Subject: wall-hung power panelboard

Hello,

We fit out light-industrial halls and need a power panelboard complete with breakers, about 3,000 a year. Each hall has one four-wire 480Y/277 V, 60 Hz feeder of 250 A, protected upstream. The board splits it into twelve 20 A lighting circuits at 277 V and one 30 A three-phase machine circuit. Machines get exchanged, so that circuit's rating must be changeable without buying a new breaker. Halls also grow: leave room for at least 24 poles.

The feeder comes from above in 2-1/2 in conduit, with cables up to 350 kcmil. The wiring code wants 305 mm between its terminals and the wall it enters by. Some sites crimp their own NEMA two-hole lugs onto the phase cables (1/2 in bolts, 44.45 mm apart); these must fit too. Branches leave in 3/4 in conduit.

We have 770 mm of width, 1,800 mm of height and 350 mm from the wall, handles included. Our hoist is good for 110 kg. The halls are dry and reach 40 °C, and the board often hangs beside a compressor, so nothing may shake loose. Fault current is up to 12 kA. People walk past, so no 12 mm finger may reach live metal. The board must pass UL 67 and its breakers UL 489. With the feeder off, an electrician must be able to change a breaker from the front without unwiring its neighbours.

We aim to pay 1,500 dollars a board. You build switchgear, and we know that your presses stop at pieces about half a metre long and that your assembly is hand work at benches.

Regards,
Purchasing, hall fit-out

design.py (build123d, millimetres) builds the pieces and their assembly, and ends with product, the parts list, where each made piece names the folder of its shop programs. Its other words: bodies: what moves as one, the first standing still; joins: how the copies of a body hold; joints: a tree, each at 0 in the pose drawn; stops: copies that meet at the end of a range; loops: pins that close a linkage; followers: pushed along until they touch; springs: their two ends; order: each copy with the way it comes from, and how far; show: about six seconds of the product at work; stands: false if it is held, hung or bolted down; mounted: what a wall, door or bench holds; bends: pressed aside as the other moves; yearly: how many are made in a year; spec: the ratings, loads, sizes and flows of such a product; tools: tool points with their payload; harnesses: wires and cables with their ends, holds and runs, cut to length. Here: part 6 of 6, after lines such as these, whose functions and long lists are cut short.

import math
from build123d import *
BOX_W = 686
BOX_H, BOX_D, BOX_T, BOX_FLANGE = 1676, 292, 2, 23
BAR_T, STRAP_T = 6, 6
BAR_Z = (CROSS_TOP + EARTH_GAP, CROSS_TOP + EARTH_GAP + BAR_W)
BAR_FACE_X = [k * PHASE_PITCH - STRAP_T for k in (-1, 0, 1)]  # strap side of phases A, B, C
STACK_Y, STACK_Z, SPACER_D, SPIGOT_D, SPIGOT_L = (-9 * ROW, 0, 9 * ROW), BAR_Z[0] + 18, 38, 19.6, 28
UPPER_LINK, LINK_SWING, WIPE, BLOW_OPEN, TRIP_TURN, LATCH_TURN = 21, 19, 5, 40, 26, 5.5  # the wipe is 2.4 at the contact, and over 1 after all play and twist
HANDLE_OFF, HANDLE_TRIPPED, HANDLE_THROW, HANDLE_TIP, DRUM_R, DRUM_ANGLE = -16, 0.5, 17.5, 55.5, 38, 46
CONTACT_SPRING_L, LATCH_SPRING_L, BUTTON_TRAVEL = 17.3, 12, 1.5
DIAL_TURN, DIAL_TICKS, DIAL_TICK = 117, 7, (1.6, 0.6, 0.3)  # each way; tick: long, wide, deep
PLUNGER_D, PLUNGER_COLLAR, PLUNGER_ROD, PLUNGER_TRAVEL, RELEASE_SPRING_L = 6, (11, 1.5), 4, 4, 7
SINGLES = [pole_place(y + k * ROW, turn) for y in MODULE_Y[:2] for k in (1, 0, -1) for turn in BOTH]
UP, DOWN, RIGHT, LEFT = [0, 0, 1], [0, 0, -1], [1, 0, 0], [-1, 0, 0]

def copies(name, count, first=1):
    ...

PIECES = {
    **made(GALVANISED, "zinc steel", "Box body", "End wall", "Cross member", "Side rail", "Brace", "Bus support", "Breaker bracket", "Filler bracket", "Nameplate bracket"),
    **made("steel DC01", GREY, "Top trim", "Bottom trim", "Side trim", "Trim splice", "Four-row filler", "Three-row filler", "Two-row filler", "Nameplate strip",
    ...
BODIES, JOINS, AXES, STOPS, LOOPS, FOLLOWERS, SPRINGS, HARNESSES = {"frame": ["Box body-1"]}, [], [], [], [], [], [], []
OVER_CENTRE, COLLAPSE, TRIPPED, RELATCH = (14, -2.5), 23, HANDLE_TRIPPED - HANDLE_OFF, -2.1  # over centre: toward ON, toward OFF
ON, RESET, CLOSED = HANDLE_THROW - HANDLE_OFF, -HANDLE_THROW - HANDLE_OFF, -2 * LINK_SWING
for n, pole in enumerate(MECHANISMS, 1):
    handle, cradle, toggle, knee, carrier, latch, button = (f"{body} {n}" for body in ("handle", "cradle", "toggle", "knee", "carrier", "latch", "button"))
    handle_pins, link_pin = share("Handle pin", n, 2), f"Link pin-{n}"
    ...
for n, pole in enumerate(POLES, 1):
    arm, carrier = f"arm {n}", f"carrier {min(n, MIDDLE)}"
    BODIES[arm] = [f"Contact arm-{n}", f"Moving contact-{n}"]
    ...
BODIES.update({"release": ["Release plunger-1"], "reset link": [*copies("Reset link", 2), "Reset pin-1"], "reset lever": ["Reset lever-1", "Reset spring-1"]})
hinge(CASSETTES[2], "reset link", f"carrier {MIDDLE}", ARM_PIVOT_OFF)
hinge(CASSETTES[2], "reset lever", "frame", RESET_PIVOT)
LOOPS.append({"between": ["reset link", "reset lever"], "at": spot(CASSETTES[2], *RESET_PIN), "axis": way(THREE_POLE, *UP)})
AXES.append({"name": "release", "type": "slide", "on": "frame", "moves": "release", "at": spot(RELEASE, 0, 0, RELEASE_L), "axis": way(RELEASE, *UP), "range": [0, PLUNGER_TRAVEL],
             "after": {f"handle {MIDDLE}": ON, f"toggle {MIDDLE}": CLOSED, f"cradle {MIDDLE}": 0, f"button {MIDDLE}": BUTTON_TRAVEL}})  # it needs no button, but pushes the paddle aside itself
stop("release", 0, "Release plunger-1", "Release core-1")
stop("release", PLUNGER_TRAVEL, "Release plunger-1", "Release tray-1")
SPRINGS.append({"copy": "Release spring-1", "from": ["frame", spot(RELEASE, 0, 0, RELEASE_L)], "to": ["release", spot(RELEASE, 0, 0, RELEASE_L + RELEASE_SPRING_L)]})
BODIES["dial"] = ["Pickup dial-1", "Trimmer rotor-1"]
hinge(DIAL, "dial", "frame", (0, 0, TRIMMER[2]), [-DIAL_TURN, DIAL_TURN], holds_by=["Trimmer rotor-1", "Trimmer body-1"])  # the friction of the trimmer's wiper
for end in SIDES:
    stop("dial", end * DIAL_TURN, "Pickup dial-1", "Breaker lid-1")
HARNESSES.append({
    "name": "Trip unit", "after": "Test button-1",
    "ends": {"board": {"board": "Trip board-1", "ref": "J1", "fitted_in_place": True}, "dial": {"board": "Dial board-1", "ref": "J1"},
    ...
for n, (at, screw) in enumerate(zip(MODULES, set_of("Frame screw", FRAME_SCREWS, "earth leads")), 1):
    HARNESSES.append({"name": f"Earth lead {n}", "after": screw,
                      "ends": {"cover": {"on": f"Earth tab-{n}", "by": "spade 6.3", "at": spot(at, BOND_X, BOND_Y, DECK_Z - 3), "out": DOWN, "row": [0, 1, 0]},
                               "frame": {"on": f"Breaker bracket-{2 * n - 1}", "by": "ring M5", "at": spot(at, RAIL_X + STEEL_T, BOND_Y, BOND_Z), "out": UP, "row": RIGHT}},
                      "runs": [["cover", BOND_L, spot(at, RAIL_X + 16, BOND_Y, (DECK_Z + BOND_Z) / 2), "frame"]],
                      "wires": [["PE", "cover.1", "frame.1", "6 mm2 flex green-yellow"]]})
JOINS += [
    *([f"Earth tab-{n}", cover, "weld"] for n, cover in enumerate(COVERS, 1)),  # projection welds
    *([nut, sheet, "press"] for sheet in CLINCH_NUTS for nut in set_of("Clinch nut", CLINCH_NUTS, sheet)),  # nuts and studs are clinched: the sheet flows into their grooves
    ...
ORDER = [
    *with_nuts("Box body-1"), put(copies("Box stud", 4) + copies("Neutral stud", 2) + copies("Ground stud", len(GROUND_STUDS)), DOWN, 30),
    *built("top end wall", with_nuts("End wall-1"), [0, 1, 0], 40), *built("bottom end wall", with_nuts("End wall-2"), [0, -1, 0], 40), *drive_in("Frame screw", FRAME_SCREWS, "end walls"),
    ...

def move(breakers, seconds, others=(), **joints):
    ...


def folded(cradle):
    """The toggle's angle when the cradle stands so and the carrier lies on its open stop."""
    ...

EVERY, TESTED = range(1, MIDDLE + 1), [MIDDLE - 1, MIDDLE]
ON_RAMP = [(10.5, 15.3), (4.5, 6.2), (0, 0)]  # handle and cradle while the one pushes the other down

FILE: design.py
SHOW = [
    move(EVERY, 1.2, {"dial": -DIAL_TURN}, handle=OVER_CENTRE[0] - HANDLE_OFF, toggle=0, cradle=0),  # the pickup is set, and all are switched on
    move(EVERY, 0.3, handle=ON, toggle=CLOSED, cradle=0),
    move(TESTED, 0.5, {"release": PLUNGER_TRAVEL}, button=BUTTON_TRAVEL),  # a single pole is unlatched by its button, the three-pole breaker by its release; its button goes along
    move(TESTED, 0.2, handle=ON, toggle=CLOSED, cradle=COLLAPSE),  # both trip
    move(TESTED, 0.2, {"release": 0}, toggle=folded(TRIP_TURN), cradle=TRIP_TURN),
    move(TESTED, 0.5, handle=TRIPPED),
    *(move(TESTED, 0.3, handle=handle, toggle=folded(cradle), cradle=cradle) for handle, cradle in ON_RAMP),  # and are reset, their contacts wide open
    move(TESTED, 0.2, handle=RESET, toggle=0, cradle=RELATCH),
    move(TESTED, 0.2, button=0),
    move(TESTED, 0.2, handle=0, toggle=0, cradle=0),
    move(EVERY[:-2], 1, {"dial": 0}, handle=OVER_CENTRE[1] - HANDLE_OFF),  # the others are switched off
    move(EVERY[:-2], 0.3, handle=0, toggle=0, cradle=0),
]

product = {
    "name": "Power panelboard, 250 A, 480Y/277 V, main lugs only",
    "yearly": 3000,
    "pieces": PIECES,
    "bodies": BODIES,
    "joins": JOINS,
    "joints": AXES,  # the screws of lugs and terminal bars are listed as fasteners, where they are shipped
    "stops": STOPS,
    "loops": LOOPS,
    "followers": FOLLOWERS,
    "springs": SPRINGS,
    "bends": [["Reset spring-1", "Release plunger-1"]],
    "stands": False,
    "mounted": ["Box body-1"],  # in use, four bolts hold it on a wall
    # Supply: one feeder, 480Y/277 V, 250 A, fused upstream, to the three main lugs and the neutral lug; its earth to the earth lug.
    # Bars and straps feed twelve 20 A poles at 277 V and one 30 A three-pole breaker at 480 V. Feeder and branch wires are the installer's.
    # In each pole a braid leads from the contact arm to the bimetal or sensor bar. In the three-pole breaker one harness brings each sensor's
    # 20 mA to the trip board, which has no other supply, and takes its 12 V, 0.5 A pulse to the release and 3.3 V, 0.3 mA to the dial's trimmer.
    # The rating plug sits in a socket on the board.
    "harnesses": HARNESSES,
    "order": ORDER,
    "show": SHOW,
    "spec": {
        "size": [BOX_W, BOX_H, 306],
        "grams": 97000,
        "volts": 480, "amps": 250, "hz": 60, "ka": 14, "watts_lost": 90, "cooling": "AN", "ip": "IP20",  # fault rating and losses are estimates, the losses with all rows filled
        "hot": {strip: 85 for strip in copies("Bimetal", len(SINGLES))},  # 1 W each, at the rating in air of 40 C
        # A fault of 14 kA (30 kA peak) pushes the middle bar sideways with 1.94 kN/m
        "loads": [{"on": "Phase bar-2", "newtons": 610, "way": RIGHT, "at": [BAR_FACE_X[1] - BAR_T, y / 2, sum(BAR_Z) / 2]} for y in STACK_Y[::2]],
        "mates": [*([bar, "NEMA pad 2"] for bar in copies("Phase bar", 3)), *([lug, "NEMA lug 2"] for lug in copies("Main lug", 3)),
                  *([wall, "conduit knockouts"] for wall in copies("End wall", 2))],
        "swap": {"pull": UP, "grip": "Pole base-1", "release": "line screw and mounting screws", "live": False, "tools": True},
    },
}
